A hospital's prosthetics workshop needs a 3D printed partial finger prosthesis for people who have lost the middle, ring and little fingers of the right hand but can still move short stumps. They want to hold handles, bags and cups again, with no battery and nothing to charge. The workshop builds each set for one wearer, fits it and repairs it. It should be a cheap product of its kind.

The set is worn all day, in sweat, rain and washing water, at 0 to 40 °C. The other hand must be able to put it on. A damaged finger must come off without disturbing the others.

The first wearer's hand is 26 mm thick at the knuckles, which are 29 and 24 mm apart. The stumps measure 18.4 mm across by 19.2 high (middle and ring) and 16.7 by 17.5 (little). They fan out by 6° and 17° from the middle one and bend about 90°.

The workshop has lathes, mills, sheet cutting, welding, thermoforming, lamination, sewing, small presses and several kinds of printer, none of which runs soft plastics. Castings, machining and surface finishes can be bought in.

| Need | Target |
|---|---|
| Volume | 50 sets a year |
| Grip at each fingertip | 10 N, straight or closed |
| Stump torque at the knuckle, also in an empty fist | 1.5 N·m; little finger 1.4 |
| Curl of the fingertip in a full fist | 95° |
| Smallest handle held against the palm | 30 mm |
| Device's knuckle joint to fingertip, straight | 85 to 120 mm |
| Height above the back of the hand | 30 mm at most |
| Mass of the set | 90 g at most |
| Knock from below on a straight fingertip | gives way between 10 and 20 N, undamaged, reset by hand |
| Use | 300 grips a day for a year |

---

**What the stump has to pay for**

The stump is the only motor. I take the load on the pad 24 mm ahead of the last joint, so 10 N there makes 0.24 N·m. Whatever curls the tip must carry that, and the stump must supply the sum at the knuckle. In an empty fist nothing resists except the end stop, which then takes the full 1.5 N·m. These two cases, plus the knock from below, size nearly everything.

**Where the knuckle goes**

The natural place for a hinge is beside the wearer's own knuckle. Between the ring and little stumps, 24 mm of pitch less half of each stump leaves about 6 mm. Two ring walls, two hinge cheeks and their gaps don't fit there with any strength. So each finger pivots on top of the hand, on a 4 mm pin about 5 mm above a plate.

That axis is not the wearer's. The stump's ring therefore can't be fixed to the finger: it hangs on its own pin and swings 20° each way. The stump pushes there, 37 mm from the knuckle pin, with 1.5 / 0.0373 = 40 N.

**Curling the tip**

A cord could curl the tip, but it only pulls, so it needs a return spring that the stump must fight. A rigid bar works both ways. It runs from a pin above the knuckle pin to a pin below the tip's joint. Crossing over like this makes the tip curl as the finger bends; a bar that stayed on one side would roughly keep the tip's attitude.

The bar's pins stand 9.1 mm from the knuckle and 6.1 mm from the tip's joint, and are 74.6 mm apart. With these, 70° at the knuckle gives 94.8° of curl. At about 84° the bar's line would run through the tip's joint and lose its lever, so the stop is at 70°.

The bar's lever about the tip's joint is 4.6 mm with the finger straight and 3.2 mm in a fist. Its pull is 240 / 4.6 = 52 N and 240 / 3.2 = 75 N. The straight finger asks most of the stump: 0.91 N·m from the pad, plus 52 N × 9.1 mm from the bar, makes 1.38 N·m. In a fist it falls to about 0.2.

**A bar that must arch**

The bar has to pass over the ring's lug, which puts it up to 12.6 mm off its line of pull. At 4 mm thick and 4.4 deep, each newton costs 1/17.6 + 12.6/12.9 = 1.03 MPa. A PLA bar 4.6 thick, all that the shell's 5.2 mm passage takes, would see about 67 MPa at 75 N, more than PLA bears. Steel would do, at 10 g a bar against 3.4, which could push a solidly printed set past 90 g.

I choose aluminium 6061-T6, cut by laser from 4 mm sheet. It sees about 77 MPa in a fist, and a tenth more in the little finger, against a yield of 276. It needs no tool, so each wearer's length is only a new cutting file.

**Letting a knock through**

A rigid linkage would pass a blow under the fingertip straight into its pins. So a small distal link joins shell and tip. Its forked tail has a ridge on each arm, held in grooves of the shell. Under a hard knock the arms click out, the link turns 8.5° and the tip swings back 16°. A push on the nail resets it, and the link's square shoulder then meets the shell.

The arms are 1.3 mm thick and must bend 0.65 mm, which strains them about 3%. PLA would crack at that, so the link is PA12. The ridges' flanks stand at 59°, steep enough to hold the rated grip in a straight finger.

**Ending the bend**

A spur on the shell's tongue meets a stop in the base. They touch between 6.4 and 8.2 mm from the pin, so 1.5 N·m becomes about 205 N. The spur's root has a 1.8 mm fillet, and the neck over the pin is thickened to a radius of 4.8 mm, which leaves 2.8 mm of wall. The little finger keeps that wall, where its scale would leave 2.4, and has room for a fillet of 1.1 mm.

**Taking fingers off the hand**

Screws would need inserts and a driver. Instead each base drops over a T-shaped head on the plate and slides 3.8 mm toward the wrist (3.5 for the little finger). Two lips then lie under the head and a crossbar meets its stem. A leaf of the plate springs up 0.8 mm and locks the slide; a blade under the shell's tongue frees it. In a fist the lips hold 1.5 N·m over the 11.3 mm to the toe, or about 130 N. In a filament print that pull would part the layers, so base and plate are sintered PA12.

The plate is 3 mm thick and follows the back of the hand. A silicone strap, cut from 2 mm sheet, buttons over a stud at each end. It needs about 7 mm of stretch, some 11 N by estimate, and so allows for a hand that swells.

**One process for each duty**

At 50 sets, each to measure, tools pay only where the shape doesn't follow the wearer.

- Shells and fingertips are bulky and mostly bent lengthwise: PLA filament prints, laid on their backs so that layers run along the finger.
- Bases, links, rings and plate carry lips, springs or thin walls: sintered PA12.
- Pads need a soft grip and a standard shape in two sizes: silicone, each size pressed in a mould of two halves.
- The 18 pins are turned acetal, with 0.05 mm of play in reamed holes. A press fit would relax as the print creeps. Each pin meets a shoulder in the far cheek, and its stem is upset to a head beyond it.

The little finger is the same design at 0.91 scale. Its bar stays 4 mm thick and turns on 2.5 mm pins, which leaves 0.9 mm of wall in its eyes. Sheet, rod and raw plastics are bought, and so is the bars' anodising. There are no cables or hoses.

**Order of assembly and service**

The distal link clicks into the shell from below and gets its pin. The bar swings in from the front, then the ring, the fingertip and the pad follow. The base goes on last, with the knuckle pin and the bar's rear pin. Before its pins are upset, each finger is pulled with a spring gauge, since a link that clicks wrongly must still come out. Finished fingers slide onto the plate and the strap is buttoned. To remove a pin later, its head is drilled off.

**Check against the brief**

- **Volume, 50 sets:** met in method; only the pads need a mould.
- **Grip, 10 N:** not shown yet, and to be tested. The bar carries it. The straight finger takes 1.38 of the stump's 1.5 N·m, and friction in the pins about 0.05 to 0.1 more, so 1.48 at most. The little finger takes 1.38 × 0.91 = 1.26, and 1.36 at most of its 1.4. Both margins hang on my estimate of the friction, which must be measured before release. A fingertip 3 mm longer would take 1.47 before friction, and miss. In a full fist 10 N turns the link with about 0.55 N·m, against 0.24 in a straight finger. So in the last 10° of a rated grip the link yields a little, until the bar rests on the shell's floor. Arms stiff enough to prevent that would miss the knock's 20 N: either the pins must move, or floor and bar be shown to bear the load.
- **Empty fist:** to be tested. The little shell's hub has the large finger's 2.8 mm of wall over the pin, since 2.4 would leave no margin by my estimate. With the smaller fillet at its spur, it still has to be worked out for a year's grips.
- **Curl, 95°:** narrowly missed, and by more under load. The geometry gives 94.8°, and free play in the pins can take up to 3 or 4° of it. The stop must move to about 75°, and the plate's rim be cut deeper under the shell's tongue, which would strike it at 73°. The geometry then gives 101°, of which play takes about 5°, but the bar's lever in a fist shrinks to 2.5 mm and its pull grows to 240 / 2.5 = 96 N. In the little finger the bar would also rub on the neck, by about 0.1 mm. So its pins, its way and the link's hold have to be worked out again.
- **Handle, 30 mm:** met; the pad closes to about 24 mm from the palm.
- **Finger length:** met, 103 mm and 94 mm, within 85 to 120.
- **Height:** met, about 21 mm of the 30 allowed.
- **Mass:** to be weighed. I estimate 60 g, and up to 77 with shells and tips printed solid.
- **Knock:** to be tested. I expect release near 15 N, spread from 12 to about 20 by friction and tolerance. The little finger may start just under 11. The highest is at the brief's limit and the lowest close to it, hence the gauge, which must turn away stiff links as well as loose ones.
- **Daily use:** to be tested, about 110,000 grips.
- **Environment:** to be tested; nothing rusts. PLA softens near 60 °C, but is already weaker and creeps more at 40 °C, so the shell's hub has to be worked out at that heat. A hot car is not safe for it, and the wearer must be told.
- **Putting on and repair:** to be tried with a wearer.
- **Cost:** not costed. Materials, bought work and hours must be added up, and compared with other devices of this kind, before I can call it cheap.

The other weak spot is a side push. At the little fingertip, 8 or 9 N may begin to yield the neck of the T-head. That keeps the mount low and free of screws, but a finger that breaks off can spill a hot cup: the stem must be thicker, by how much is to be worked out, and the base's lips narrower.

The model below doesn't have the later stop and the thicker stem yet. I won't release it without them.

design.py (build123d, millimetres) builds the pieces and their assembly, and ends with product, the parts list, where each made piece names the folder of its shop programs. Its other words: bodies: what moves as one, the first standing still; joins: how the copies of a body hold; joints: a tree, each at 0 in the pose drawn; stops: copies that meet at the end of a range; loops: pins that close a linkage; followers: pushed along until they touch; order: each copy with the way it comes from, and how far; show: about six seconds of the product at work; stands: false if it is held, hung or bolted down; mounted: what a wall, door or bench holds; set: formed after fitting; in_place: wound, tied or threaded where it sits; limbs: a latch, tab or flap that bends as part of its piece; yearly: how many are made in a year; spec: the ratings, loads, sizes and flows of such a product; tools: tool points with their payload. Part 1 of 2:

FILE: design.py
"""Body-powered prosthesis for the middle, ring and little fingers of a right hand."""

import math
from functools import cache
from itertools import accumulate

from build123d import *


# ---- Fits
PIN_PLAY = 0.05  # of a pin in its reamed holes: nothing is pressed into a print, which would creep
# A pin goes in from the thumb's side, up to a shoulder in the far cheek. Its stem passes the throat there, and is upset to a head in the mouth
MOUTH, THROAT, THROAT_LAND = 2.4, 1.7, 0.3
STEM, HEAD, HEAD_RIM = 1.6, 2.3, 0.3
DRILL_POINT = 118  # shoulder and mouth are the cones that the drills leave
EYE, BAR_EYE, HUB = 2.7, 2.4, 3.9  # outer radius round a pin: link and ring's lug; bar; shell's tongue
GAP = 0.3  # beside a moving member
SEAM = 0.1  # between faces that stop each other
LEAD_IN, EYE_LEAD_IN = 0.3, 0.2
PIN_KINDS = {"Short pin": (3, 8.3), "Link pin": (3, 9.5), "Long pin": (3, 12), "Knuckle pin": (4, 11.8), "Thin pin": (2.5, 8.5)}  # diameter and length of the shank

# ---- One finger: x along it, y across, z toward its back, from the lower base pin. Points are (x, z).
LITTLE = 0.91  # the little finger is the same design at this size; pins and holes stay as they are, but its bar turns on thin pins, which leave the eyes their wall
PIN_A = (2.9, 8.6)  # base and bar
PIN_B = (0, 0)  # base and shell
PIN_C = (37.2, 2.4)  # shell and ring
PIN_D = (63.5, 1.8)  # shell and distal link
PIN_E = (71.6, -7.9)  # distal link and tip
PIN_F = (74.1, -13.5)  # tip and bar
# Each pin's place; then its kind and its shoulder's distance from the middle, in a large and in the little finger
PINS = {"A": (PIN_A, ("Short pin", 4.1), ("Thin pin", 4)), "B": (PIN_B, ("Knuckle pin", 5.7), ("Knuckle pin", 5.4)),
        "C": (PIN_C, ("Long pin", 6), ("Long pin", 6)), "D": (PIN_D, ("Link pin", 4.6), ("Short pin", 4.2)),
        "E": (PIN_E, ("Long pin", 6), ("Long pin", 6)), "F": (PIN_F, ("Link pin", 4.7), ("Thin pin", 4.2))}
HELD = {"Base": "AB", "Shell": "CD", "Fingertip": "EF"}  # the pins that each piece holds
RUNS = {"Shell": "B", "Bar": "AF", "Distal link": "DE", "Stump ring": "C"}  # and those that it turns on
KNUCKLE_BEND, TIP_CURL = 70, 95  # the bar turns the one into the other; at the end the ring lies on the palm, and the pad faces it
LINK_GIVE, BACK_BEND = 8.5, 16  # a blow under the pad turns the distal link down by the one, and the bar swings the tip back by the other
RING_SWING = 20

# The arch that base and shell are cut from: x, half width, crown, fullness (2 is an ellipse)
ARCH = [(-26, 3.4, 5.5, 1.8), (-16, 5.7, 9.6, 1.8), (-6, 7.3, 13, 1.75), (4, 8.2, 15.5, 1.85), (14, 8.8, 17.1, 2.1), (24, 10, 17.4, 1.95),
        (34, 11.1, 16.6, 1.8), (44, 11.3, 14.5, 1.75), (54, 11, 11.1, 1.75), (64, 10.6, 6.7, 1.75), (74, 10.3, 1.4, 1.75)]
ARCH_DEPTH = 21
FLAT_AT, FLAT_SLOPE = (6, 13.6), 18.4  # the flat on base and shell, on which the shell is printed
SEAM_RADIUS, SEAM_KINK = 11.4, 49  # below its kink the seam is an arc round pin B
SEAM_LIFT = 0.5  # of the shell's kink, which opens the arc to a running gap of 0.4
BELLY = [(15.3, 8.7), (26.2, 8.9), (36.1, -0.3), (56.1, 0.2), (68, -5.2)]
KEEL, KEEL_Z, KEEL_HEIGHT = [(13.4, 4.7), (28.4, 5.8)], 7.3, 1.7  # the ribbed floor over the knuckle: x, half width
EDGE_BEVEL = 0.45
WINDOW = [(32.4, 11), (34.6, 13.3), (44, 11.3), (53.4, 7.8), (52.2, 4.6), (38.7, 4.4)]
WINDOW_CORNER = 1.6
RIB_RADIUS, RIB_PITCH = 0.22, 0.8
SILL_RIBS = [(40.5, 17), (50, 14)]  # x, length of the first and the last: across the windows' sill
BELLY_RIBS = [(46.5, 17.5), (55.5, 15)]  # under the shell, ahead of the ring
KEEL_RIBS = [(14.7, 8.8), (27.1, 11)]
CROWN_STEPS, STEP_FROM, STEP_PITCH, STEP_SWEEP = 7, 18.3, 1.1, (2.4, 2.6)  # fine curved grooves ahead of the flat; each runs back so far, at this half width

# Base
SOLE_Z, SOLE_SLOPE = -4.8, 14.2  # its underside
TOE = (2, -4.3)
TAIL_PLAN, TAIL_CORNER = [(-24.3, 3.5), (16, 22)], 2.5  # x, half width
RAMP = [(-26, -11.5, 0.05), (-2, 12.8, 0.13)]  # its crowned back: x, z, droop of the crown per y squared
RAMP_EDGE = 1.5
TONGUE_WIDTH = 8.6  # of the shell, in the base's fork
TONGUE_TOP, TONGUE_BLEND = [(3, 5.5), (7.2, 7.4), (7.2, 9.9)], 3.7  # it passes under pin A and blends into the seam with this radius
TONGUE_FLARE = [(5, TONGUE_WIDTH / 2), (8.5, 5.3), (13, 5.3)]  # radius, half width: it widens inside the base's cheeks, where the bar's way parts it
TONGUE_ROOT = [(15.5, 7.6), (12, 2.4)]  # deep enough for the stops' loads
# The tongue's spur ends the bend, and takes the stump's whole pull in an empty fist. It bears only outside the radius at its root
SPUR = [(6.5, TONGUE_WIDTH / 2), (8.2, 2.2)]  # radius, half width
STOP_AT, SPUR_FILLETS = 102, (1.8, 1.1)  # the angle of the base's stop round pin B; the radius at the spur's root, in a large and in the little finger
NECK_RADIUS, NECK_FROM = 4.8, 92  # the wall over pin B, which that pull stretches. It is as thick in the little finger
STOP_NOSE = [(-0.6, 5.9), (0.6, 5.8)]  # of the base's stop, clear of radius and wall in both sizes

# The mount, with x along the base's sole and z up from it. The base drops over a T-head on the plate and slides toward the wrist, until its lips lie under
# the head and its crossbar meets the stem. The head holds it down, with toe or tail as the fulcrum, and a push on the finger meets the stem.
# The stem and a tenon under the tail take a side push as a couple. These faces are parallel to the slide, so nothing wedges
MOUNT_PLAY = 0.2 / LITTLE  # at every face: 0.2 in the little finger
KEY_SIDE = [(-14.6, 2.4), (-8.9, 5.9), (-7.7, 5.9)]  # from its round back to its front
KEY_WIDTH, KEY_STEM, KEY_FILLET, KEY_EDGE = 6.6, 2.4, 0.8, 0.4
LIP_LENGTH, LIP_HEIGHT = 3.5, 2.4
SLIDE = LIP_LENGTH + GAP
CROSSBAR_END = -5.2
TENON, TENON_WIDTH, TENON_DEPTH = (-23.3, -19.5), 3.4, 1.3  # from, to
# A leaf springs up into a notch of the crossbar, and its square end takes a tug. A blade, pushed in under the shell's tongue, presses it down
LATCH_NOTCH, LATCH_ROOT, LATCH_RISE = -6, -0.7, 0.8
LATCH_WIDTH, LATCH_THICK, LATCH_SLIT = 3.4, 0.9, 0.5
TROUGH = [(-1, 0.45), (1.3, -2.75)]  # in the plate's rim, for the tongue; ahead of it the rim is cut through
SEAT = [(-24.4, 3.5), (-12, 5.7), (-3, 6.8), (1.8, 6.6)]  # x, half width
SEAT_DEPTH, SEAT_CORNER = 2.6, 1.5

# Bar, and its way through the shell. The bar arches over the shell's floor and the ring's lug, and runs clear of both through the whole bend
BAR_THICK, BAR_BLEND = 4, 2  # one sheet for both sizes
BAR_SLOT = BAR_THICK + 2 * GAP  # in base and tip
BAR_TOP = [(PIN_A[0], 10.2), (29.5, 16.1, 35), (48.4, 10, 20), (68.5, -12.2, 4), (PIN_F[0], -12.1)]  # x, z, and a corner's radius
BAR_BOTTOM = [(PIN_A[0], 6.9), (28, 10.8, 35), (45.7, 6.7, 20), (67.8, -15, 7), (PIN_F[0], -15.1)]
WAY_ROOF = [(3, 11.9), (13, 14.7), (23, 15.6), (33, 14.9), (43, 12.3), (52, 7.4), (62, -2)]
WAY_FLOOR = [(3, 5.5), (12, 7.7), (21, 8.5), (27, 8.5), (30.5, 7.5), (34, 5.8), (40, 2.1), (47, -3)]
BAR_ARC = (20.5, -27)  # the bar is swung into the shell about this point

# ---- Distal link, tip and pad: x along the tip, from pin E
TIP_DROOP = 28
SHELL_END = -7.1
CROWN = 9.25  # the back of the tip
TIP = [(-6.5, 8.7, -6.2, -1, 1.6, CROWN), (-5.4, 9, -8.4, -1.6, 1.6, CROWN), (-2.8, 9.1, -9.9, -2.3, 1.8, CROWN), (4.2, 8.4, -8.4, -1.3, 2.8, CROWN),
       (9, 7.6, -4.3, 0.6, 2.2, CROWN), (14, 6.8, -2.1, 1.8, 2, CROWN), (17.5, 6.2, -2.1, 2.2, 2, 9.2), (19, 5.9, -2.5, 2.1, 2, 8.3), (24, 5.5, -3.8, 0.7, 2, 5),
       (28, 4.9, -2.9, -0.3, 2, 2.7), (31, 3.3, -1.6, -0.6, 2, 0.9), (32.5, 1.2, -1.1, -0.6, 2, -0.1)]
TIP_FULLNESS = 1.7  # above the widest line
TIP_EDGE = 1.2
HEEL = [(7.5, 8.2), (8.15, 7), (9.4, 5), (10.6, 2.6)]  # the socket in which the heel turns: radius round pin E, half width
LINK_WIDTH, LINK_NOSE = 5.8, 3.1
LINK_CROWN, LINK_CAMBER, LINK_RISE = 8.9, 1.7, 1.8  # its back is round about pin E at the nose, where the tip rides over it, and rises at this angle to the shell's
TAIL_END, TAIL_ROOT, TAIL_TOP, TAIL_BOTTOM, TAIL_KNEE = -22, 7.2, 4.7, 2.7, 0.7  # the link's tail, which meets the shell's roof at the end of the back bend
# The tail is forked, and a ridge on each arm catches 0.65 deep in a groove of the shell. Its flanks are steep enough to hold the rated grip
# in a straight finger, and let go under a harder knock
ARM_ROOT, ARM_THICK = -13.9, 1.3  # the arms are as thick in the little finger, which grips as hard
CLICK_FROM, CLICK_TO, CLICK_Z = -21.8, -19.4, 3.7
CLICK = [(0, 0.15), (-1.1, 0.8)]  # half the ridge's section: y from its crest, z
CLICK_SPLAY = 5.5  # degrees that an arm turns until its ridge is clear. It isn't strained at rest, since nylon creeps
FLARE = [(-18, 2.6), (SHELL_END, 6.6)]  # the shell's mouth from below: x, half width
PAD_ROOT = [(10.8, -5), (13.4, 2)]
PAD_SEAM = [PAD_ROOT[1], (15.6, 2.7), (19.2, 2.7), (24, 1), (28, -0.3), (30.3, -1.1), (31.8, -2.2)]
# The pad's barbed rib, which follows the seam and is pressed into a socket of the tip. Half its section is (y, height)
CLIP_PATH = [(14.7, 2.45), (18.8, 2.65), (22.9, 1.5)]
CLIP = [(1.2, -0.6), (1.2, 1.1), (1.9, 1.2), (1.9, 1.6), (1.1, 2.4)]
CLIP_SOCKET = [(1.25, -0.6), (1.25, 1.05), (2.1, 1.15), (2.1, 1.7), (1.2, 2.6)]
HEEL_SLOT = 30  # the front of the bar's slot leans by this angle, for the bar in a fist
HEEL_RIBS = (8.9, 11)  # from, to: across the heel, between the bar's slot and the pad

# ---- Ring: from pin C
# Each ring is printed to its stump's measure: across, high. This wearer's middle and ring stumps are alike
STUMP, LITTLE_STUMP = (18.4, 19.2), (16.7, 17.5)  # a little oval, so that neighbours clear each other in a fist
RING_WALL, RING_WIDTH, RING_EDGE = 1.6, 9, 0.5
RING_BACK, RING_DROP = -1.6, 2.8  # its rear edge and its top
LUG_WIDTH = 4.6  # the bar's way is as wide as its slot
RING_SPUR = (4.2, 182, 200)  # radius, from, to: ends its swing
RING_NOTCH = [(4.6, -2.6), (6.2, -5)]  # in its front edge, under the bar
RING_POCKET = 14  # width of its recess in the shell

# ---- Plate and strap: x toward the fingers, y toward the thumb, z out of the back of the hand
FINGERS = {"middle": (1, (56.9, 17.6, 5.7), (-1.5, -3.4, 13.2)), "ring": (1, (54, -11.4, 4.3), (-7.8, 4.7, 15)), "little": (LITTLE, (46.7, -34.6, -1.8), (-18.4, 7.9, 20.9))}
NET_X, NET_Y = (-25, 65), (-50, 50)
NET = [[-33, -8, 11, 1, -1, -26, -41],  # control heights of the plate's back
       [-23, 1, 0, -6, 7, -9, -27],
       [-9, -6, 2, 3, -1, -4, -12],
       [-19, -7, 3, 1, 5, -2, -15],
       [-17, -3, 0, -6, 12, 1, -14]]
PLATE_THICK, PLATE_BEVEL, PLATE_UNDER_RIM = 3, 1.6, 0.7
THUMB_EDGE = [(-4, 45.5), (8.3, 38), (17.7, 30), (26.4, 25.4), (40, 23.8), (58, 24.8)]
FRONT_EDGE = [THUMB_EDGE[-1], (59.5, 5), (58.2, -12), (54.5, -26), (45.5, -39.6)]
OUTER_EDGE = [FRONT_EDGE[-1], (35, -38), (22, -36), (12.7, -35.4), (6.6, -37.7), (1.8, -42.8)]
WRIST_EDGE = [(-15.3, -32.5), (0, -15.3), (0.6, 1), (-0.9, 20), (-16.8, 30.4)]
FRONT_CORNER, WRIST_CORNER = 4.5, 6
SLOTS = [((48.1, 2.3), (23.6, 3.8)), ((44.4, -20.5), (21.6, -15))]
SLOT_WIDTH, SLOT_RIM = 2.4, 0.7
# The strap is cut flat, to each wearer's girth, and needs no tool. Its edges in the flat, from the little finger's side: three corners, and the radius at the second
STRAP_FRONT, STRAP_REAR = ([(0, -10.3), (104.5, -14.4), (141.5, 11.7)], 85), ([(0, 10.3), (98.5, 5.4), (132.5, 30.7)], 52)
# How it lies round the heel of the hand: where each bend crosses the flat's x axis, its heading, angle and inner radius
STRAP_BENDS = [(10, -20, 44.5, 12), (28, -25, 55.5, 15), (48, -8, 12, 46), (77, 32, 18.5, 79), (108.5, 37, 95, 11), (143.5, 41, 27.5, 19)]
STRAP_LEAN = 12.8  # inward from the wing at which it starts
# It is elastic, and is drawn unstretched. The hand stretches it by about 7 mm, some 11 N, and 3 mm more or less of hand change that by 5 N
STRAP_THICK, STRAP_GAP = 2, 0.2  # sheet, with square edges
TAB_WIDTH, TAB_LENGTH, TAB_THICK, TAB_ROOT, TAB_EDGE = 15, 10.5, 1.4, 4.5, 0.4  # under each end of the strap
STUD_AT, STUD_LENGTH, STUD_WIDTH = 6, 9.6, 3.4
STUD_HEAD, STUD_LIP = 0.9, 0.7  # the buttonhole is stretched over the head. A cut hole has no recess, so the head stands on the strap
RAISED, HEIGHT = 49, 58.1


def polar(radius, angle, centre=(0, 0)):
    return centre[0] + radius * math.cos(math.radians(angle)), centre[1] + radius * math.sin(math.radians(angle))


def turned(point, angle, centre=(0, 0)):
    """The point, turned upward about the centre."""
    x, z = point[0] - centre[0], point[1] - centre[1]
    return polar(math.hypot(x, z), math.degrees(math.atan2(z, x)) + angle, centre)


def in_finger(x, z):
    """A point of the tip, in the finger's coordinates."""
    return turned((PIN_E[0] + x, PIN_E[1] + z), -TIP_DROOP, PIN_E)


def in_tip(point):
    return turned((point[0] - PIN_E[0], point[1] - PIN_E[1]), TIP_DROOP)


def spot(point, size=1):
    return Pos(point[0] * size, 0, point[1] * size)


SOLE = Pos(0, 0, SOLE_Z) * Rot(0, -SOLE_SLOPE, 0)
DISTAL = spot(PIN_E) * Rot(0, TIP_DROOP, 0)
LINK_PIN, BAR_PIN = in_tip(PIN_D), in_tip(PIN_F)
# Where each piece's own origin lies in its finger, and how far its x axis droops
FRAMES = {"Base": (PIN_B, -FLAT_SLOPE), "Shell": (PIN_B, -FLAT_SLOPE), "Bar": (PIN_B, 0), "Stump ring": (PIN_C, 0),
          **{piece: (PIN_E, TIP_DROOP) for piece in ("Distal link", "Fingertip", "Pad")}}


def frame(piece, size):
    point, droop = FRAMES[piece]
    return spot(point, size) * Rot(0, droop, 0)


def pin_kind(letter, size):
    return PINS[letter][1 if size == 1 else 2][0]


def pin_seat(letter, size):
    """Where the pin's shoulder lies in its finger."""
    centre, large, little = PINS[letter]
    return spot(centre, size) * Pos(0, -(large if size == 1 else little)[1], 0)


# ---- Shapes that several pieces share
def prism(points, width, corners=(), radius=0):
    """A side profile, drawn across the finger, with those of its corners rounded."""
    with BuildPart() as part:
        with BuildSketch(Plane.XZ):
            Polygon(*points, align=None)
            if corners:
                fillet([vertices().sort_by_distance(corner)[0] for corner in corners], radius)
        extrude(amount=width / 2, both=True)
    return part.part


def block(start, end, bottom, top, width):
    return prism([(start, bottom), (end, bottom), (end, top), (start, top)], width)


def disc(centre, radius, width):
    with BuildPart() as part:
        with Locations(spot(centre)):
            Cylinder(radius, width, rotation=(90, 0, 0))
    return part.part


def sector(centre, radius, start, end, width):
    with BuildPart() as part:
        with BuildSketch(Plane.XZ):
            with BuildLine():
                rim = CenterArc(centre, radius, start, end - start)
                Polyline(rim @ 1, centre, rim @ 0)
            make_face()
        extrude(amount=width / 2, both=True)
    return part.part


def mirrored(side):
    """Half a section, and its other half across the first coordinate's zero."""
    return [*side, *[(-u, v) for u, v in side[::-1]]]


def both_sides(side):
    """Half a plan, and its other half across the finger."""
    return [*side, *[(x, -y) for x, y in side[::-1]]]


def wheel(rim, start=0, end=360):
    """A round across the finger, or a sector of one. Its rim is given as radius and half width."""
    with BuildPart() as part:
        with BuildSketch(Plane(Rot(0, -start, 0))):
            Polygon(*both_sides([(0, rim[0][1]), *rim]), align=None)
        revolve(axis=Axis((0, 0, 0), (0, -1, 0)), revolution_arc=end - start)
    return part.part


def band(upper, lower):
    """What lies between two curves."""
    with BuildSketch() as sketch:
        with BuildLine():
            Spline(*upper)
            Spline(*lower)
            Line(upper[0], lower[0])
            Line(upper[-1], lower[-1])
        make_face()
    return sketch.sketch


def oval_point(angle, half, high, fullness):
    c, s = (round(f(math.radians(angle)), 9) for f in (math.cos, math.sin))
    return half * math.copysign(abs(c) ** (2 / fullness), c), high * math.copysign(abs(s) ** (2 / fullness), s)


def even(rows, count):
    """Rows at even steps, on curves that pass through the given ones and never overshoot them."""
    steps = [math.dist(a[:3], b[:3]) for a, b in zip(rows, rows[1:])]
    rates = [[(v - u) / h for u, v in zip(a, b)] for a, b, h in zip(rows, rows[1:], steps)]
    slopes = [rates[0], *([2 * p * q / (p + q) if p * q > 0 else 0 for p, q in zip(a, b)] for a, b in zip(rates, rates[1:])), rates[-1]]
    starts = [0, *accumulate(steps)]
    for i in range(count):
        run = i * starts[-1] / (count - 1)
        k = max(j for j in range(len(steps)) if starts[j] <= run)
        t, h = (run - starts[k]) / steps[k], steps[k]
        yield [(1 + 2 * t) * (1 - t) ** 2 * a + t * (1 - t) ** 2 * h * p + t * t * (3 - 2 * t) * b + t * t * (t - 1) * h * q
               for a, b, p, q in zip(rows[k], rows[k + 1], slopes[k], slopes[k + 1])]


@cache
def arch():
    """The skin of base and shell."""
    with BuildPart() as part:
        for x, half, crown, fullness in ARCH:
            with BuildSketch(Plane.YZ.offset(x)):
                with BuildLine():
                    points = [oval_point(angle, half, ARCH_DEPTH, fullness) for angle in range(0, 181, 10)]
                    add(Edge.make_spline([(y, z + crown - ARCH_DEPTH) for y, z in points], parameters=list(range(len(points)))))
                    Line((-half, crown - ARCH_DEPTH), (half, crown - ARCH_DEPTH))
                make_face()
        loft()
        split(bisect_by=Plane(spot(FLAT_AT) * Rot(0, -FLAT_SLOPE, 0)), keep=Keep.BOTTOM)
    return part.part


@cache
def tip_skin():
    """The skin of tip and pad."""
    with BuildPart() as part:
        for x, half, under, mid, below, crown in even(TIP, 30):
            points = [oval_point(angle, half, *((crown - mid, TIP_FULLNESS) if 0 < angle < 180 else (mid - under, below))) for angle in range(-90, 270, 18)]
            with BuildSketch(Plane.YZ.offset(x)):
                with BuildLine():
                    add(Edge.make_spline([(y, z + mid) for y, z in points], periodic=True, parameters=list(range(len(points) + 1))))
                make_face()
        loft()
        fillet(part.faces().sort_by(Axis.X)[0].edges(), TIP_EDGE)
    return part.part


def behind_seam(play, lift=0):
    """All that lies on the base's side of the seam."""
    upward = 90 + FLAT_SLOPE - 3
    kink = polar(lift, upward, polar(SEAM_RADIUS + play, SEAM_KINK))
    radius, top = math.hypot(*kink), polar(12, upward, kink)
    with BuildPart() as part:
        with BuildSketch(Plane.XZ):
            with BuildLine():
                RadiusArc(kink, (radius, 0), radius)
                Polyline(kink, top, (-30, top[1]), (-30, -20), (radius, -20), (radius, 0))
            make_face()
        extrude(amount=15, both=True)
    return part.part


def tongue_sides(play=0):
    """The tongue's sides, from under pin A to the seam; or their room in the base's cheeks."""
    top = [polar(play, 130, point) for point in (polar(NECK_RADIUS, NECK_FROM), *TONGUE_TOP)]
    belly = [(x, z - play) for x, z in (BELLY[0], on_line(TOE, BELLY[0], TONGUE_FLARE[0][0] - GAP))]
    with BuildPart() as part:
        add(prism([*top, (BELLY[0][0], top[-1][1]), *belly, polar(HUB, 45)], 2 * TONGUE_WIDTH, [top[2]], TONGUE_BLEND))
        add(wheel([(radius, half + play) for radius, half in TONGUE_FLARE]), mode=Mode.INTERSECT)
    return part.part


def hub(radius, spur_root):
    """The tongue's end round pin B, with its spur."""
    face, reach = STOP_AT + KNUCKLE_BEND, SPUR[-1][0] + 1
    with BuildPart() as part:
        with BuildSketch(Plane.XZ):
            with BuildLine():
                neck, under = CenterArc(PIN_B, radius, NECK_FROM, face - NECK_FROM), CenterArc(PIN_B, HUB, 270, 30)
                Polyline(neck @ 1, polar(reach, face), (-reach, -HUB), under @ 0)
                Line(under @ 1, neck @ 0)
            make_face()
            fillet(vertices().sort_by_distance(neck @ 1)[0], spur_root)
        extrude(amount=TONGUE_WIDTH / 2, both=True)
        add(wheel(SPUR), mode=Mode.INTERSECT)
    return part.part


def spur_room():
    """What the spur sweeps in the base, from the stop down to the crossbar."""
    with BuildPart() as part:
        add(wheel([(SPUR[0][0] + GAP / 2, TONGUE_WIDTH / 2 + GAP), (SPUR[1][0] + GAP, SPUR[1][1] + GAP)], STOP_AT, 270))
        split(bisect_by=Plane.XY.offset(-HUB - GAP), keep=Keep.TOP)
    return part.part


def trough():
    """What the tongue sweeps in the plate's rim, with x along the base's sole."""
    floor, front = -2 * PLATE_THICK, TONGUE_FLARE[-1][0]
    with BuildPart() as part:
        add(prism([*TROUGH, (TROUGH[-1][0], floor), (front, floor), (front, HUB), (TROUGH[0][0], HUB)], 2 * TONGUE_WIDTH))
        with Locations(SOLE.inverse()):
            add(wheel([(radius, half + GAP) for radius, half in TONGUE_FLARE]), mode=Mode.INTERSECT)
    return part.part


def clicks(play=0, run_out=0):
    """The ridges on the link's arms, or their grooves."""
    with BuildPart() as part:
        arm = Pos(ARM_ROOT, LINK_WIDTH / 2 + GAP + play, CLICK_Z) * Rot(0, 0, -CLICK_SPLAY)
        with BuildSketch(Plane(arm * Plane.YZ.offset(CLICK_FROM - ARM_ROOT - run_out).location)):
            Polygon(*both_sides(CLICK), align=None)
        extrude(amount=CLICK_TO - CLICK_FROM + 2 * run_out)
        mirror(about=Plane.XZ)
    return part.part


def ribs(line, ends):
    """Fine ribs across a face, whose side view is that line."""
    count = round((ends[1][0] - ends[0][0]) / RIB_PITCH)
    rows = [[a + (b - a) * i / count for a, b in zip(*ends)] for i in range(count + 1)]
    return [disc(on_line(*line, x), RIB_RADIUS, length) for x, length in rows]


def on_line(a, b, x):
    return x, a[1] + (b[1] - a[1]) * (x - a[0]) / (b[0] - a[0])


def crown_steps():
    """The grooves ahead of the shell's flat."""
    skin, (back, half) = arch().faces().sort_by(SortBy.AREA)[-1], STEP_SWEEP
    for i in range(CROWN_STEPS):
        plan = [(STEP_FROM + i * STEP_PITCH - back * share ** 2, half * share) for share in (-1, -0.7, -0.35, 0, 0.35, 0.7, 1)]
        with BuildPart() as part:
            with BuildLine():
                path = Spline(*[skin.find_intersection_points(Axis((x, y, 0), (0, 0, 1)))[0][0] + (0, 0, SEAM) for x, y in plan])
            with BuildSketch(Plane(path @ 0, z_dir=path % 0)):
                Circle(RIB_RADIUS)
            sweep()
        yield part.part


def lips(play, lead_in):
    """The head's two undercuts; or, less the play, the base's lips."""
    nose = KEY_SIDE[-1][0]
    post, top, end = nose - LIP_LENGTH + play, LIP_HEIGHT + MOUNT_PLAY - play, nose + 2 * SLIDE
    with BuildPart() as part:
        with BuildSketch(Plane.XZ.offset(KEY_STEM / 2 + play)):
            ramp = [(nose - lead_in, top), on_line((nose - lead_in, top), (nose, top + LEAD_IN), end)] if lead_in else [(end, top)]
            Polygon((end, 0), (post, 0), (post, top), *ramp, align=None)
            fillet([vertex for vertex in vertices() if vertex.X < nose], KEY_FILLET + SEAM - play)
        extrude(amount=KEY_WIDTH)
        fillet([edge for edge in part.faces().sort_by(Axis.Y)[-1].edges() if edge.center().X < end - SEAM], KEY_FILLET - play)
        mirror(about=Plane.XZ)
    return part.part


def key(play=0, slide=0):
    """The plate's T-head; or what it needs in the base, from where it drops on to its place. The lips and the crossbar between them stay."""
    *back, (nose, top) = KEY_SIDE
    side = [*[(x - slide - play, z + play) for x, z in back], (nose + slide, top + play)]
    heel, front = side[0][0], side[-1][0]
    with BuildPart() as part:
        add(prism([(heel - 1, -1), on_line(*side[:2], heel - 1), *side[1:], (front, -1)], 2 * KEY_WIDTH, [side[1]], KEY_FILLET))
        with BuildSketch(Plane.XY):
            SlotOverall(-2 * heel, KEY_WIDTH + 2 * play)
        extrude(amount=2 * top, both=True, mode=Mode.INTERSECT)
        add(lips(play, 0 if slide else KEY_FILLET), mode=Mode.SUBTRACT)
        flanks = [*[face for face in part.faces().filter_by(Axis.Y) if abs(face.center().Y) > KEY_STEM], part.faces().sort_by(Axis.X)[0]]
        rim = [edge for edge in part.edges() if sum(edge in flank.edges() for flank in flanks) == 1]
        fillet([edge for edge in rim if edge.center().Z > -KEY_EDGE and edge.center().X < front - SEAM], KEY_EDGE + play)
        if slide:
            add(block(nose, front, 0, LIP_HEIGHT, KEY_WIDTH), mode=Mode.SUBTRACT)
    return part.part


def tenon(play=0, slide=0):
    """Under the base's tail; or its groove in the plate."""
    with BuildPart() as part:
        with BuildSketch(Plane.XY.offset(SEAM)):
            with Locations((TENON[0] - play, 0)):
                RectangleRounded(TENON[1] - TENON[0] + slide + 2 * play, TENON_WIDTH + 2 * play, KEY_FILLET + play, align=(Align.MIN, Align.CENTER))
        extrude(amount=-SEAM - TENON_DEPTH - play)
        chamfer(part.faces().sort_by(Axis.Z)[0].edges(), LEAD_IN)
    return part.part


def rod(diameter, start, end):
    """A round along y."""
    with BuildPart() as part:
        with Locations((0, (start + end) / 2, 0)):
            Cylinder(diameter / 2, end - start, rotation=(90, 0, 0))
    return part.part


def cone(large, small):
    """The depth of a drill's point between two diameters."""
    return (large - small) / 2 / math.tan(math.radians(DRILL_POINT / 2))


def mouth_depth(diameter):
    """From a pin's shoulder out to where the mouth has its full size."""
    return cone(diameter, THROAT) + THROAT_LAND + cone(MOUTH, THROAT)


def pin_hole(diameter):
    """Through both cheeks: bore, shoulder, throat and mouth."""
    throat = -cone(diameter, THROAT)
    with BuildPart() as part:
        with BuildSketch(Plane.XY):
            Polygon((0, 25), (0, -10), (MOUTH / 2, -10), (MOUTH / 2, -mouth_depth(diameter)), (THROAT / 2, throat - THROAT_LAND), (THROAT / 2, throat),
                    (diameter / 2, 0), (diameter / 2, 25), align=None)
        revolve(axis=Axis.Y)
    return part.part


def finished(piece, blank, size, tilt=0):
    """A finger's piece at its wearer's size, tilted as it lies on the printer, with its pin holes."""
    with BuildPart() as part:
        add(blank, rotation=(0, tilt, 0))
        scale(by=size, about=(0, 0, 0))
        for letter in RUNS.get(piece, ""):
            bore = PIN_KINDS[pin_kind(letter, size)][0]
            with Locations(frame(piece, size).inverse() * pin_seat(letter, size)):
                add(rod(bore, -10, 25), mode=Mode.SUBTRACT)
            chamfer([edge for edge in part.edges(Select.LAST).filter_by(GeomType.CIRCLE) if math.isclose(edge.radius, bore / 2)], EYE_LEAD_IN)
        for letter in HELD.get(piece, ""):
            with Locations(frame(piece, size).inverse() * pin_seat(letter, size)):
                add(pin_hole(PIN_KINDS[pin_kind(letter, size)][0]), mode=Mode.SUBTRACT)
    return part.part


# ---- The finger's pieces at full size
@cache
def base_blank(slot):
    fork = TONGUE_WIDTH + 2 * GAP
    tail = on_line((0, SOLE_Z), polar(1, SOLE_SLOPE, (0, SOLE_Z)), TAIL_PLAN[0][0] - 1)
    with BuildPart() as part:
        add(arch())
        add(behind_seam(-SEAM / 2), mode=Mode.INTERSECT)
        add(prism([tail, on_line((0, SOLE_Z), tail, TOE[0]), BELLY[0], (BELLY[0][0], 20), (tail[0], 20)], 30), mode=Mode.INTERSECT)
        toe = part.faces().filter_by(GeomType.PLANE).sort_by_distance(spot(on_line(TOE, BELLY[0], 6)).position)[0]
        chamfer([edge for edge in toe.edges() if abs(edge.center().Y) > 4], EDGE_BEVEL)
        for x, z, droop in RAMP:  # the crowned ramp down to the tail
            with BuildSketch(Plane.YZ.offset(x)):
                with BuildLine():
                    crown = Bezier((-10, z - 100 * droop), (0, z + 100 * droop), (10, z - 100 * droop))
                    Polyline(crown @ 0, (-10, 30), (10, 30), crown @ 1)
                make_face()
        loft(mode=Mode.SUBTRACT)
        fillet([edge for edge in part.edges(Select.NEW) if edge.length > 15], RAMP_EDGE)
        with BuildSketch(Plane.XY):
            Polygon(*both_sides(TAIL_PLAN), align=None)
            fillet(vertices().group_by(Axis.X)[0], TAIL_CORNER)
        extrude(amount=20, both=True, mode=Mode.INTERSECT)
        # fork for the shell's tongue and its spur, and slot for the bar's eye
        add([disc(PIN_B, HUB + GAP, fork), spur_room()], mode=Mode.SUBTRACT)
        add(prism([(0, -8), PIN_B, polar(SPUR[0][0] - SEAM, STOP_AT), *STOP_NOSE,
                   polar(GAP, 130, TONGUE_TOP[0]), TONGUE_ROOT[-1], (TONGUE_ROOT[-1][0], -8)], fork), mode=Mode.SUBTRACT)
        add(tongue_sides(GAP), mode=Mode.SUBTRACT)
        add(disc(PIN_A, BAR_EYE + GAP, slot), mode=Mode.SUBTRACT)
        roof = polar(BAR_EYE + GAP, 90 + FLAT_SLOPE, PIN_A)
        add(prism([roof, polar(10, FLAT_SLOPE, roof), (12, 2), (PIN_A[0] - 2, 2), (PIN_A[0] - 2, PIN_A[1])], slot), mode=Mode.SUBTRACT)
        # pocket for the plate's T-head, the fork's mouth ahead of the crossbar, the latch's notch, and the tenon
        with Locations(SOLE):
            add([key(MOUNT_PLAY, SLIDE), block(CROSSBAR_END, 1, -1, HUB, fork)], mode=Mode.SUBTRACT)
            add(block(LATCH_NOTCH, 1, -1, LATCH_RISE + GAP, LATCH_WIDTH + 2 * GAP), mode=Mode.SUBTRACT)
            add(tenon())
    return part.part


@cache
def shell_blank(neck, spur_root):
    slot, notch = LUG_WIDTH + 2 * GAP, LINK_WIDTH + 2 * GAP
    with BuildPart() as part:
        add(arch())
        add(prism([TOE, *BELLY, (80, BELLY[-1][1]), (80, 25), (TOE[0], 25)], 30), mode=Mode.INTERSECT)
        skin = lambda: part.faces().sort_by(SortBy.AREA)[-1]
        chamfer([edge for edge in skin().outer_wire().edges() if abs(edge.center().Y) > 4 and TOE[0] + 1 < edge.center().X < BELLY[-1][0]], EDGE_BEVEL)
        with BuildSketch(Plane.XZ):  # the windows
            with BuildLine():
                ThreePointArc(*WINDOW[1:4])
                Polyline(*WINDOW[3:], *WINDOW[:2])
            make_face()
            fillet(vertices(), WINDOW_CORNER)
        extrude(amount=15, both=True, mode=Mode.SUBTRACT)
        chamfer([edge for wire in skin().inner_wires() for edge in wire.edges() if abs(edge.center().Y) > 4], EDGE_BEVEL)
        add(behind_seam(SEAM / 2, SEAM_LIFT), mode=Mode.SUBTRACT)
        split(bisect_by=Plane(DISTAL * Pos(SHELL_END, 0, 0) * Rot(0, 90, 0)), keep=Keep.BOTTOM)
        add(ribs(WINDOW[4:], SILL_RIBS))
        add(ribs(BELLY[2:4], BELLY_RIBS))
        add(list(crown_steps()), mode=Mode.SUBTRACT)
        for x, half in KEEL:
            with BuildSketch(Plane.YZ.offset(x)):
                Polygon(*mirrored([(half, KEEL_Z), (half + KEEL_HEIGHT, KEEL_Z + KEEL_HEIGHT)]), align=None)
        loft()
        add(ribs([(x, KEEL_Z) for x, _ in KEEL], KEEL_RIBS))
        # tongue into the base
        add(hub(neck, spur_root))
        add(prism([PIN_B, polar(neck, NECK_FROM), TONGUE_TOP[0], *TONGUE_ROOT, polar(HUB, -60)], TONGUE_WIDTH))
        add(tongue_sides())
        with BuildSketch(Plane.XZ):  # the bar's way
            add(band(WAY_ROOF, WAY_FLOOR))
        extrude(amount=slot / 2, both=True, mode=Mode.SUBTRACT)
        # room for the ring: its lug and spur, and a pocket whose roof ends its swing
        with Locations(spot(PIN_C)):
            add(disc((0, 0), EYE + GAP, slot), mode=Mode.SUBTRACT)
            add(sector((0, 0), RING_SPUR[0] + GAP, RING_SPUR[1] - RING_SWING, 270, slot), mode=Mode.SUBTRACT)
            add(prism([(0, 0), (-2, 4), (8, 1), (8, -5), (-6, -5), (-6, 1.5)], slot), mode=Mode.SUBTRACT)
            across = STUMP[0] + 2 * RING_WALL
            roof = math.sqrt(across ** 2 - slot ** 2) / 2 - across / 2 - RING_DROP  # the ring's top, beside the slot
            edge = turned((RING_BACK + RING_WIDTH + GAP, roof), RING_SWING)
            add(prism([turned((RING_BACK - 2, roof), RING_SWING), edge, (edge[0] + 2, -5), (0, -5)], RING_POCKET), mode=Mode.SUBTRACT)
        # room for the distal link and the tip's heel
        with Locations(DISTAL):
            root, stop = (LINK_PIN[0] - SEAM / 2, TAIL_ROOT + 0.2), turned((TAIL_END, TAIL_TOP + SEAM / 2), -LINK_GIVE, LINK_PIN)
            back = on_line(root, stop, TAIL_END - 2.3)  # out in the windows
            add(prism([(0, 12), (root[0], 12), root, back, (back[0], -5), (0, -5)], notch), mode=Mode.SUBTRACT)
            add([wheel(HEEL), clicks(SEAM / 2, GAP)], mode=Mode.SUBTRACT)
        for z, narrow in ((-1, 0), (2.6, 1)):
            with BuildSketch(Plane(DISTAL).offset(z)):
                Polygon(*both_sides([(FLARE[0][0], FLARE[0][1] - narrow), (FLARE[1][0] + 1, FLARE[1][1] + 1 - 3 * narrow)]), align=None)
        loft(mode=Mode.SUBTRACT)
    return part.part


def bar_outline():
    with BuildSketch() as sketch:
        Polygon(*[corner[:2] for corner in (*BAR_BOTTOM, *BAR_TOP[::-1])], align=None)
        for x, z, radius in (*BAR_TOP[1:-1], *BAR_BOTTOM[1:-1]):
            fillet(vertices().sort_by_distance((x, z))[0], radius)
        with Locations(PIN_A, PIN_F):
            Circle(BAR_EYE)
        fillet([vertex for vertex in vertices() if min(math.dist((vertex.X, vertex.Y), eye) for eye in (PIN_A, PIN_F)) < BAR_EYE + SEAM], BAR_BLEND)
    return sketch.sketch


def bar_blank(thick):
    with BuildPart() as part:
        with BuildSketch(Plane.XZ.offset(-thick / 2)):
            add(bar_outline())
        extrude(amount=thick)
    return part.part


def link_plan(play, back):
    """The distal link from above, with its round nose."""
    with BuildPart() as part:
        with BuildSketch(Plane.XY):
            with Locations(((LINK_NOSE + back) / 2, 0)):
                SlotOverall(LINK_NOSE - back + 2 * play, LINK_WIDTH + 2 * play)
        extrude(amount=15, both=True)
    return part.part


def link_section(play, floor):
    """Across the link at pin E: from its crowned back to that height."""
    half, crown = LINK_WIDTH / 2 + SEAM + play, LINK_CROWN + play
    with BuildSketch(Plane.YZ) as section:
        with BuildLine():
            back = ThreePointArc((-half, crown - LINK_CAMBER - play), (0, crown), (half, crown - LINK_CAMBER - play))
            Polyline(back @ 0, (-half, floor), (half, floor), back @ 1)
        make_face()
    return section.sketch

@cache
def link_blank(arm):
    with BuildPart() as part:
        add(prism([(LINK_PIN[0], 12), (5, 12), (5, 4), polar(EYE, -20), polar(EYE, 200), (ARM_ROOT, TAIL_KNEE),
                   (TAIL_END, TAIL_BOTTOM), (TAIL_END, TAIL_TOP), (LINK_PIN[0], TAIL_ROOT)], LINK_WIDTH))
        add(link_plan(0, TAIL_END - 5), mode=Mode.INTERSECT)
        add([disc((0, 0), EYE, LINK_WIDTH), clicks()])
        slit = LINK_WIDTH - 2 * arm
        with BuildSketch(Plane.XY):
            with Locations((TAIL_END, 0)):
                SlotOverall(2 * (ARM_ROOT - TAIL_END), slit)
        extrude(amount=CROWN, both=True, mode=Mode.SUBTRACT)
        above = Rot(0, LINK_RISE, 0) * link_section(0, 15)
        extrude(above, amount=-20, mode=Mode.SUBTRACT)
        revolve(above, Axis.Y, 45, mode=Mode.SUBTRACT)
    return part.part


def nose_room():
    """What the link's nose sweeps under the tip's back in the back bend."""
    with BuildPart() as part:
        revolve(Rot(0, -10, 0) * link_section(GAP, 0), Axis.Y, 120)
        add(link_plan(GAP, -15), rotation=(0, LINK_GIVE + BACK_BEND, 0), mode=Mode.INTERSECT)
    return part.part


def clip(section, run_out=0):
    """The pad's rib, or its socket."""
    with BuildPart() as part:
        with BuildLine(Plane.XZ):
            (start, a), middle, (end, b) = CLIP_PATH
            path = ThreePointArc((start - run_out, a), middle, (end + run_out, b))
        with BuildSketch(Plane(spot((start - run_out, a)).position, x_dir=(0, 1, 0), z_dir=path % 0)):
            Polygon(*mirrored(section), align=None)
        sweep()
    return part.part


def pad_room():
    with BuildPart() as part:
        with BuildSketch(Plane.XZ):
            with BuildLine():
                Spline(*PAD_SEAM)
                Polyline(PAD_SEAM[-1], (PAD_SEAM[-1][0], PAD_ROOT[0][1]), *PAD_ROOT)
            make_face()
        extrude(amount=12, both=True)
    return part.part


@cache
def tip_blank(slot):
    with BuildPart() as part:
        add(tip_skin())
        add(pad_room(), mode=Mode.SUBTRACT)
        add([link_plan(GAP, -15), nose_room()], mode=Mode.SUBTRACT)
        add(disc((0, 0), EYE + GAP, LINK_WIDTH + 2 * GAP), mode=Mode.SUBTRACT)
        reach = BAR_EYE + GAP
        front = polar(reach, HEEL_SLOT, BAR_PIN)
        add(disc(BAR_PIN, reach, slot), mode=Mode.SUBTRACT)
        add(prism([(0, 0), polar(reach, 70, BAR_PIN), front, polar(10, HEEL_SLOT - 90, front), (0, -12)], slot), mode=Mode.SUBTRACT)
        add([disc((x, under), RIB_RADIUS, 8) for x, _, under, *_ in even(TIP, 66) if HEEL_RIBS[0] < x < HEEL_RIBS[1]], mode=Mode.SUBTRACT)
        add(clip(CLIP_SOCKET, SEAM), mode=Mode.SUBTRACT)
    return part.part


@cache
def pad_blank():
    with BuildPart() as part:
        add(tip_skin())
        add(pad_room(), mode=Mode.INTERSECT)
        add(clip(CLIP))
    return part.part


def ring_blank(across, high):
    with BuildPart() as part:
        with BuildSketch(Plane.YZ.offset(RING_BACK)):
            with Locations((0, -RING_DROP - RING_WALL - high / 2)):
                SlotOverall(high + 2 * RING_WALL, across + 2 * RING_WALL, rotation=90)
                SlotOverall(high, across, rotation=90, mode=Mode.SUBTRACT)
        extrude(amount=RING_WIDTH)
        fillet([edge for side in part.faces().filter_by(Axis.X) for edge in side.edges()], RING_EDGE)
        foot, (radius, _, under) = -RING_DROP - RING_WALL / 2, RING_SPUR
        add(disc((0, 0), EYE, LUG_WIDTH))
        add(sector((0, 0), *RING_SPUR, LUG_WIDTH))
        add(prism([polar(radius, under), (0, 0), polar(EYE, 30), (RING_NOTCH[0][0] - 0.2, foot), (RING_BACK + 0.6, foot)], LUG_WIDTH))
        add(prism([*RING_NOTCH, *[(RING_WIDTH, z) for _, z in RING_NOTCH[::-1]]], LUG_WIDTH + 2 * GAP), mode=Mode.SUBTRACT)
    return part.part


# ---- The pieces
def make_base(size=1):
    return finished("Base", base_blank(BAR_SLOT / size), size, FLAT_SLOPE)


def make_shell(size=1):
    return finished("Shell", shell_blank(NECK_RADIUS / size, SPUR_FILLETS[0 if size == 1 else 1] / size), size, FLAT_SLOPE)


def make_bar(size=1):
    return finished("Bar", bar_blank(BAR_THICK / size), size)


def make_link(size=1):
    return finished("Distal link", link_blank(ARM_THICK / size), size)


def make_tip(size=1):
    return finished("Fingertip", tip_blank(BAR_SLOT / size), size)


def make_pad(size=1):
    return finished("Pad", pad_blank(), size)


def make_ring(size=1, stump=STUMP):
    return finished("Stump ring", ring_blank(*(side / size for side in stump)), size)


def pin_outline(kind, upset=True):
    """Radius and place from the shoulder: the head, or the plain stem that it is upset from; then shoulder and shank."""
    diameter, length = PIN_KINDS[kind]
    shank, root = diameter - PIN_PLAY, -cone(diameter - PIN_PLAY, STEM)
    neck = cone(MOUTH, STEM) - mouth_depth(diameter)
    rim = neck - cone(HEAD, STEM)
    volume = cone(HEAD, STEM) * (HEAD ** 2 + HEAD * STEM + STEM ** 2) / 3 + HEAD_RIM * HEAD ** 2
    end = [(HEAD / 2, rim - HEAD_RIM), (HEAD / 2, rim), (STEM / 2, neck)] if upset else [(STEM / 2, neck - volume / STEM ** 2)]
    return [*end, (STEM / 2, root), (shank / 2, 0), (shank / 2, length)]


def make_pin(kind, upset=True):
    outline = pin_outline(kind, upset)
    with BuildPart() as part:
        with BuildSketch(Plane.XY):
            Polygon((0, outline[0][1]), *outline, (0, outline[-1][1]), align=None)
        revolve(axis=Axis.Y)
    return part.part


def finger_place(name):
    _, at, (yaw, roll, pitch) = FINGERS[name]
    return Pos(*at) * Rot(0, 0, yaw) * Rot(roll, 0, 0) * Rot(0, pitch, 0)


@cache
def back_of_hand():
    step = lambda ends, i, count: ends[0] + (ends[1] - ends[0]) * i / (count - 1)
    return Face.make_bezier_surface([[(step(NET_X, i, len(NET)), step(NET_Y, j, len(row)), z) for j, z in enumerate(row)] for i, row in enumerate(NET)])


def on_plate(x, y):
    return back_of_hand().position_at((x - NET_X[0]) / (NET_X[1] - NET_X[0]), (y - NET_Y[0]) / (NET_Y[1] - NET_Y[0]))


@cache
def strap_edges():
    """Front and rear edge, in the flat."""
    with BuildLine():
        return [FilletPolyline(*corners, radius=radius) for corners, radius in (STRAP_FRONT, STRAP_REAR)]


@cache
def strap_plane():
    """Where the flat's origin lies: at the end of the wing on the little finger's side, with z toward the hand."""
    front, rear = on_plate(*OUTER_EDGE[-1]), on_plate(*WRIST_EDGE[0])
    along = back_of_hand().normal_at((front + rear) / 2).cross(rear - front)
    return Plane(Plane((front + rear) / 2, x_dir=along, z_dir=along.cross(rear - front)).location * Rot(0, -STRAP_LEAN, 0))


def laid(flat):
    """Where a point of the flat lies on the hand."""
    point = flat
    for x, heading, angle, radius in STRAP_BENDS[::-1]:
        ahead, middle = Vector(polar(1, heading)), radius + STRAP_THICK / 2
        start = Vector(x, 0) - ahead * middle * math.radians(angle) / 2
        turn = min(max((flat - start).dot(ahead) / middle, 0), math.radians(angle))
        centre = start + (0, 0, radius + STRAP_THICK)
        point = centre + (point - centre - ahead * turn * middle).rotate(Axis(centre, polar(1, heading - 90)), math.degrees(turn))
    return strap_plane().from_local_coords(point)


def strap_ends(run):
    """Planes of the flat, so far inside each end, with x across the strap and y toward its middle."""
    front, rear = strap_edges()
    for a, b in ((rear @ 0, front @ 0), (front @ 1, rear @ 1)):
        yield Plane((a + b) / 2, x_dir=b - a, z_dir=(0, 0, 1)).shift_origin((a + b) / 2 + Vector(0, 0, 1).cross(b - a).normalized() * run)


def on_strap(flat, half=1):
    """The strap's outer face at a plane of the flat, taken over that half width, with z outward."""
    left, right, behind, ahead = (laid(flat.from_local_coords(point)) for point in ((-half, 0), (half, 0), (0, -SEAM), (0, SEAM)))
    return Plane((left + right) / 2, x_dir=right - left, z_dir=(ahead - behind).cross(right - left))


def stud_neck(play=0):
    return SlotOverall(STUD_LENGTH - 2 * STUD_LIP + play, STUD_WIDTH - 2 * STUD_LIP + play)


def stud(face):
    """From the tab out through the strap."""
    with BuildPart() as part:
        with BuildSketch(face.offset(SEAM)):
            SlotOverall(STUD_LENGTH, STUD_WIDTH)
        extrude(amount=STUD_HEAD)
        chamfer(part.faces().sort_by(Axis(face.origin, face.z_dir))[-1].edges(), 2 * EYE_LEAD_IN)
        with BuildSketch(face.offset(SEAM)):
            stud_neck()
        extrude(amount=-STRAP_THICK - TAB_THICK)
    return part.part


def seat(size):
    """The flat seat of one base, with its T-head; the room for the tenon, the latch and the shell's tongue; and the latch."""
    end = LATCH_NOTCH + GAP
    with BuildPart() as boss:
        with BuildSketch(Plane.XY):
            Polygon(*both_sides(SEAT), align=None)
            fillet(vertices(), SEAT_CORNER)
        extrude(amount=-SEAT_DEPTH)
        add(key())
        scale(by=size, about=(0, 0, 0))
    with BuildPart() as room:
        add(tenon(MOUNT_PLAY, SLIDE))
        add(block(end - LATCH_SLIT, LATCH_ROOT, -2 * PLATE_THICK, HUB, LATCH_WIDTH + 2 * LATCH_SLIT))
        add(trough())
        scale(by=size, about=(0, 0, 0))
    with BuildPart() as latch:
        top = [(end, LATCH_RISE), on_line(*TROUGH, LATCH_ROOT), on_line(*TROUGH, LATCH_ROOT + GAP)]
        add(prism([*top, *[(x, z - LATCH_THICK) for x, z in top[::-1]]], LATCH_WIDTH))
        scale(by=size, about=(0, 0, 0))
    return boss.part, room.part, latch.part


def make_plate():
    with BuildPart() as outline:
        with BuildSketch(Plane.XY.offset(-40)):
            with BuildLine():
                for edge in (THUMB_EDGE, FRONT_EDGE, OUTER_EDGE):
                    Spline(*edge)
                Polyline(OUTER_EDGE[-1], *WRIST_EDGE[:2])
                ThreePointArc(*WRIST_EDGE[1:4])
                Polyline(*WRIST_EDGE[3:], THUMB_EDGE[0])
            make_face()
            fillet([v for v in vertices() if v.X > FRONT_EDGE[-1][0] - 1], FRONT_CORNER)
            fillet([v for v in vertices() if abs(v.X) < 1], WRIST_CORNER)
        extrude(amount=60)
    back = (back_of_hand() & outline.part).face()
    ends = [(on_plate(*a) + on_plate(*b)) / 2 for a, b in ((OUTER_EDGE[-1], WRIST_EDGE[0]), (THUMB_EDGE[0], WRIST_EDGE[-1]))]
    rim = lambda face: [edge for edge in face.edges() if min((edge.center() - end).length for end in ends) > 5]
    with BuildPart() as part:
        thicken(back, amount=-PLATE_THICK)
        sides = lambda: part.faces().sort_by(SortBy.AREA)[-2:].sort_by(Axis.Z)
        chamfer(rim(sides()[1]), PLATE_BEVEL)
        fillet(rim(sides()[0]), PLATE_UNDER_RIM)
        for front, rear in SLOTS:
            a, b = on_plate(*front), on_plate(*rear)
            upward = back_of_hand().normal_at((a + b) / 2)
            with BuildSketch(Plane((a + b) / 2, x_dir=a - b, z_dir=(a - b).cross(upward.cross(a - b)))):
                SlotCenterToCenter((a - b).length, SLOT_WIDTH)
            extrude(amount=6, both=True, mode=Mode.SUBTRACT)
        fillet([edge for wire in sides()[1].inner_wires() for edge in wire.edges()], SLOT_RIM)
        for end in strap_ends(-STRAP_GAP):  # each wing's end is square to the strap
            with Locations(on_strap(end, TAB_WIDTH / 2)):
                Box(2 * TAB_WIDTH, PLATE_THICK, 4 * PLATE_THICK, align=(Align.CENTER, Align.MAX, Align.CENTER), mode=Mode.SUBTRACT)
        for stations in zip(*(strap_ends(i * (TAB_LENGTH + TAB_ROOT) / 8 - TAB_ROOT) for i in range(9))):  # and has a tab with a stud
            for station in stations:
                with BuildSketch(Plane(on_strap(station, TAB_WIDTH / 2).location * Rot(90, 0, 0))):
                    with Locations((0, -STRAP_THICK - SEAM - TAB_THICK / 2)):
                        RectangleRounded(TAB_WIDTH, TAB_THICK, TAB_EDGE)
            loft()
        add([stud(on_strap(end)) for end in strap_ends(STUD_AT)])
        for name, (size, _, _) in FINGERS.items():
            boss, room, latch = seat(size)
            with Locations(finger_place(name) * spot((0, SOLE_Z), size) * Rot(0, -SOLE_SLOPE, 0)):
                add(boss)
                add(room, mode=Mode.SUBTRACT)
                add(latch)
    return part.part


def strap_section(share):
    """Across the strap as it lies, at that share of its length."""
    front, rear = (edge @ share for edge in strap_edges())
    outer, inner = ([laid(front + (rear - front) * i / 6 + (0, 0, z)) for i in range(7)] for z in (0, STRAP_THICK))
    faces = [Edge.make_spline(points, parameters=list(range(7))) for points in (outer, inner[::-1])]
    return Wire([faces[0], Edge.make_line(outer[-1], inner[-1]), faces[1], Edge.make_line(inner[0], outer[0])])


def make_strap():
    with BuildPart() as part:
        add(Solid.make_loft([strap_section(i / 48) for i in range(49)]))
        for end in strap_ends(STUD_AT):
            with BuildSketch(on_strap(end)):
                stud_neck(SEAM)
            extrude(amount=2 * STRAP_THICK, both=True, mode=Mode.SUBTRACT)
    return part.part


def make_little_base():
    return make_base(LITTLE)


def make_little_shell():
    return make_shell(LITTLE)


def make_little_bar():
    return make_bar(LITTLE)


def make_little_link():
    return make_link(LITTLE)


def make_little_tip():
    return make_tip(LITTLE)


def make_little_pad():
    return make_pad(LITTLE)


def make_little_ring():
    return make_ring(LITTLE, LITTLE_STUMP)


# ---- Where they stand
WORN = Pos(0, 0, HEIGHT) * Rot(0, -RAISED, 0)
LARGE = ("middle", "ring")


def place(finger, piece=None):
    """Where a finger stands, or one of its pieces."""
    return WORN * finger_place(finger) * (frame(piece, FINGERS[finger][0]) if piece else Location())


def pin_seats(kind):
    return [(finger, letter) for finger, (size, _, _) in FINGERS.items() for letter in PINS if kind == pin_kind(letter, size)]


def pin_places(kind):
    return [place(finger) * pin_seat(letter, FINGERS[finger][0]) for finger, letter in pin_seats(kind)]


def pin(finger, letter):
    kind = pin_kind(letter, FINGERS[finger][0])
    return f"{kind}-{pin_seats(kind).index((finger, letter)) + 1}"


def copy(finger, piece):
    return f"{piece}-{LARGE.index(finger) + 1}" if finger in LARGE else f"Little {piece.lower()}-1"


def at(finger, point):
    return list((place(finger) * spot(point, FINGERS[finger][0])).position)


def way(finger, angle=None):
    """Across the finger, or in its plane at that angle above its length."""
    plane = Plane(place(finger) * Rot(0, -(angle or 0), 0))
    return list(plane.y_dir if angle is None else plane.x_dir)


if __name__ == "__main__":
    base, shell, bar, link, tip, pad, ring = make_base(), make_shell(), make_bar(), make_link(), make_tip(), make_pad(), make_ring()
    pins = {kind: make_pin(kind) for kind in PIN_KINDS}
    assembly = Compound(children=[
        WORN * make_plate(),  # Hand plate-1
        WORN * make_strap(),  # Wrist strap-1
        *[place(f, "Base") * base for f in LARGE],  # Base
        *[place(f, "Shell") * shell for f in LARGE],  # Shell
        *[place(f, "Bar") * bar for f in LARGE],  # Bar
        *[place(f, "Distal link") * link for f in LARGE],  # Distal link
        *[place(f, "Fingertip") * tip for f in LARGE],  # Fingertip
        *[place(f, "Pad") * pad for f in LARGE],  # Pad
        *[place(f, "Stump ring") * ring for f in LARGE],  # Stump ring
        place("little", "Base") * make_little_base(),  # Little base-1
        place("little", "Shell") * make_little_shell(),  # Little shell-1
        place("little", "Bar") * make_little_bar(),  # Little bar-1
        place("little", "Distal link") * make_little_link(),  # Little distal link-1
        place("little", "Fingertip") * make_little_tip(),  # Little fingertip-1
        place("little", "Pad") * make_little_pad(),  # Little pad-1
        place("little", "Stump ring") * make_little_ring(),  # Little stump ring-1
        *[p * pins["Short pin"] for p in pin_places("Short pin")],  # Short pin
        *[p * pins["Link pin"] for p in pin_places("Link pin")],  # Link pin
        *[p * pins["Knuckle pin"] for p in pin_places("Knuckle pin")],  # Knuckle pin
        *[p * pins["Long pin"] for p in pin_places("Long pin")],  # Long pin
        *[p * pins["Thin pin"] for p in pin_places("Thin pin")],  # Thin pin
    ])


def made(name, material, colour, surface="plastic"):
    return {"folder": name.lower().replace(" ", "_"), "material": material, "finish": f"{colour} {surface}"}


def joints(f):
    """The wearer's stump holds the finger straight and bends it by the ring; off the hand it falls to its stop. The crossed bar curls the tip."""
    hinge = lambda name, on, moves, point, **more: {"name": f"{f} {name}", "type": "hinge", "on": on, "moves": f"{f} {moves}", "at": at(f, point), "axis": way(f), **more}
    return [hinge("knuckle", "hand", "shell", PIN_B, range=[0, KNUCKLE_BEND], after={f"{f} back bend": 0}, holds_by="posed"),
            hinge("ring swing", f"{f} shell", "ring", PIN_C, range=[-RING_SWING, RING_SWING], holds_by="hand"),
            hinge("back bend", f"{f} shell", "link", PIN_D, range=[0, LINK_GIVE], after={f"{f} knuckle": 0}, holds_by=[copy(f, "Distal link"), copy(f, "Shell")]),
            hinge("curl", f"{f} link", "tip", PIN_E),
            hinge("bar", "hand", "bar", PIN_A)]


def stops(f):
    shell = copy(f, "Shell")
    for joint, angle, other in (("knuckle", 0, copy(f, "Base")), ("knuckle", KNUCKLE_BEND, copy(f, "Base")),
                                ("ring swing", -RING_SWING, copy(f, "Stump ring")), ("ring swing", RING_SWING, copy(f, "Stump ring")),
                                ("back bend", 0, copy(f, "Distal link")), ("back bend", LINK_GIVE, f"{f} outer arm")):
        yield {"joint": f"{f} {joint}", "at": angle, "between": [shell, other]}


def arms(f):
    size = FINGERS[f][0]
    for name, side in (("outer", -1), ("inner", 1)):
        near, far = sorted(side * y * size for y in (LINK_WIDTH / 2 - ARM_THICK / size - GAP, LINK_WIDTH))
        root = place(f, "Distal link") * Pos(ARM_ROOT * size, side * (LINK_WIDTH * size - ARM_THICK) / 2, CLICK_Z * size)
        yield {"name": f"{f} {name} arm", "of": copy(f, "Distal link"), "box": [[(TAIL_END - 1) * size, near, 0], [ARM_ROOT * size, far, CROWN]],
               "at": list(root.position), "axis": [side * v for v in way(f, 90 - TIP_DROOP)], "range": [0, CLICK_SPLAY]}


def finger_steps(f):
    put = lambda piece, angle, travel: {"put": [copy(f, piece)], "from": way(f, angle), "travel": travel}
    push = lambda letter: {"put": [pin(f, letter)], "from": way(f), "travel": 22}
    return [{"put": [copy(f, "Shell")]},
            put("Distal link", -TIP_DROOP - 90, 20), push("D"),
            {**put("Bar", -60, 30), "turn": {"at": at(f, BAR_ARC), "axis": way(f), "angle": 85}},
            put("Stump ring", -90, 20), push("C"),
            put("Fingertip", -TIP_DROOP, 25), push("E"), push("F"),
            put("Pad", -TIP_DROOP - 90, 15),
            put("Base", 175, 25), push("B"), push("A")]


def gesture(seconds, back=0, **bent):
    moves = lambda f: {f"{f} knuckle": bent.get(f, 0) * KNUCKLE_BEND, f"{f} ring swing": bent.get(f, 0) * RING_SWING / 2, f"{f} back bend": back * LINK_GIVE}
    return {"move": {joint: angle for f in FINGERS for joint, angle in moves(f).items()}, "seconds": seconds}


GRIP_AT, GRIP_FORCE = (24, -3.8), 10
FIST_TORQUE = 1.5  # newton metres: the stump's full pull, on the stop in an empty fist
BLACK, SLATE, GREY = "#2a2a2b", "#3a3d42", "#4a4a4b"
product = {
    "name": "Three-finger partial hand prosthesis",
    "yearly": 50,  # an estimate: each set is sized and printed for one wearer
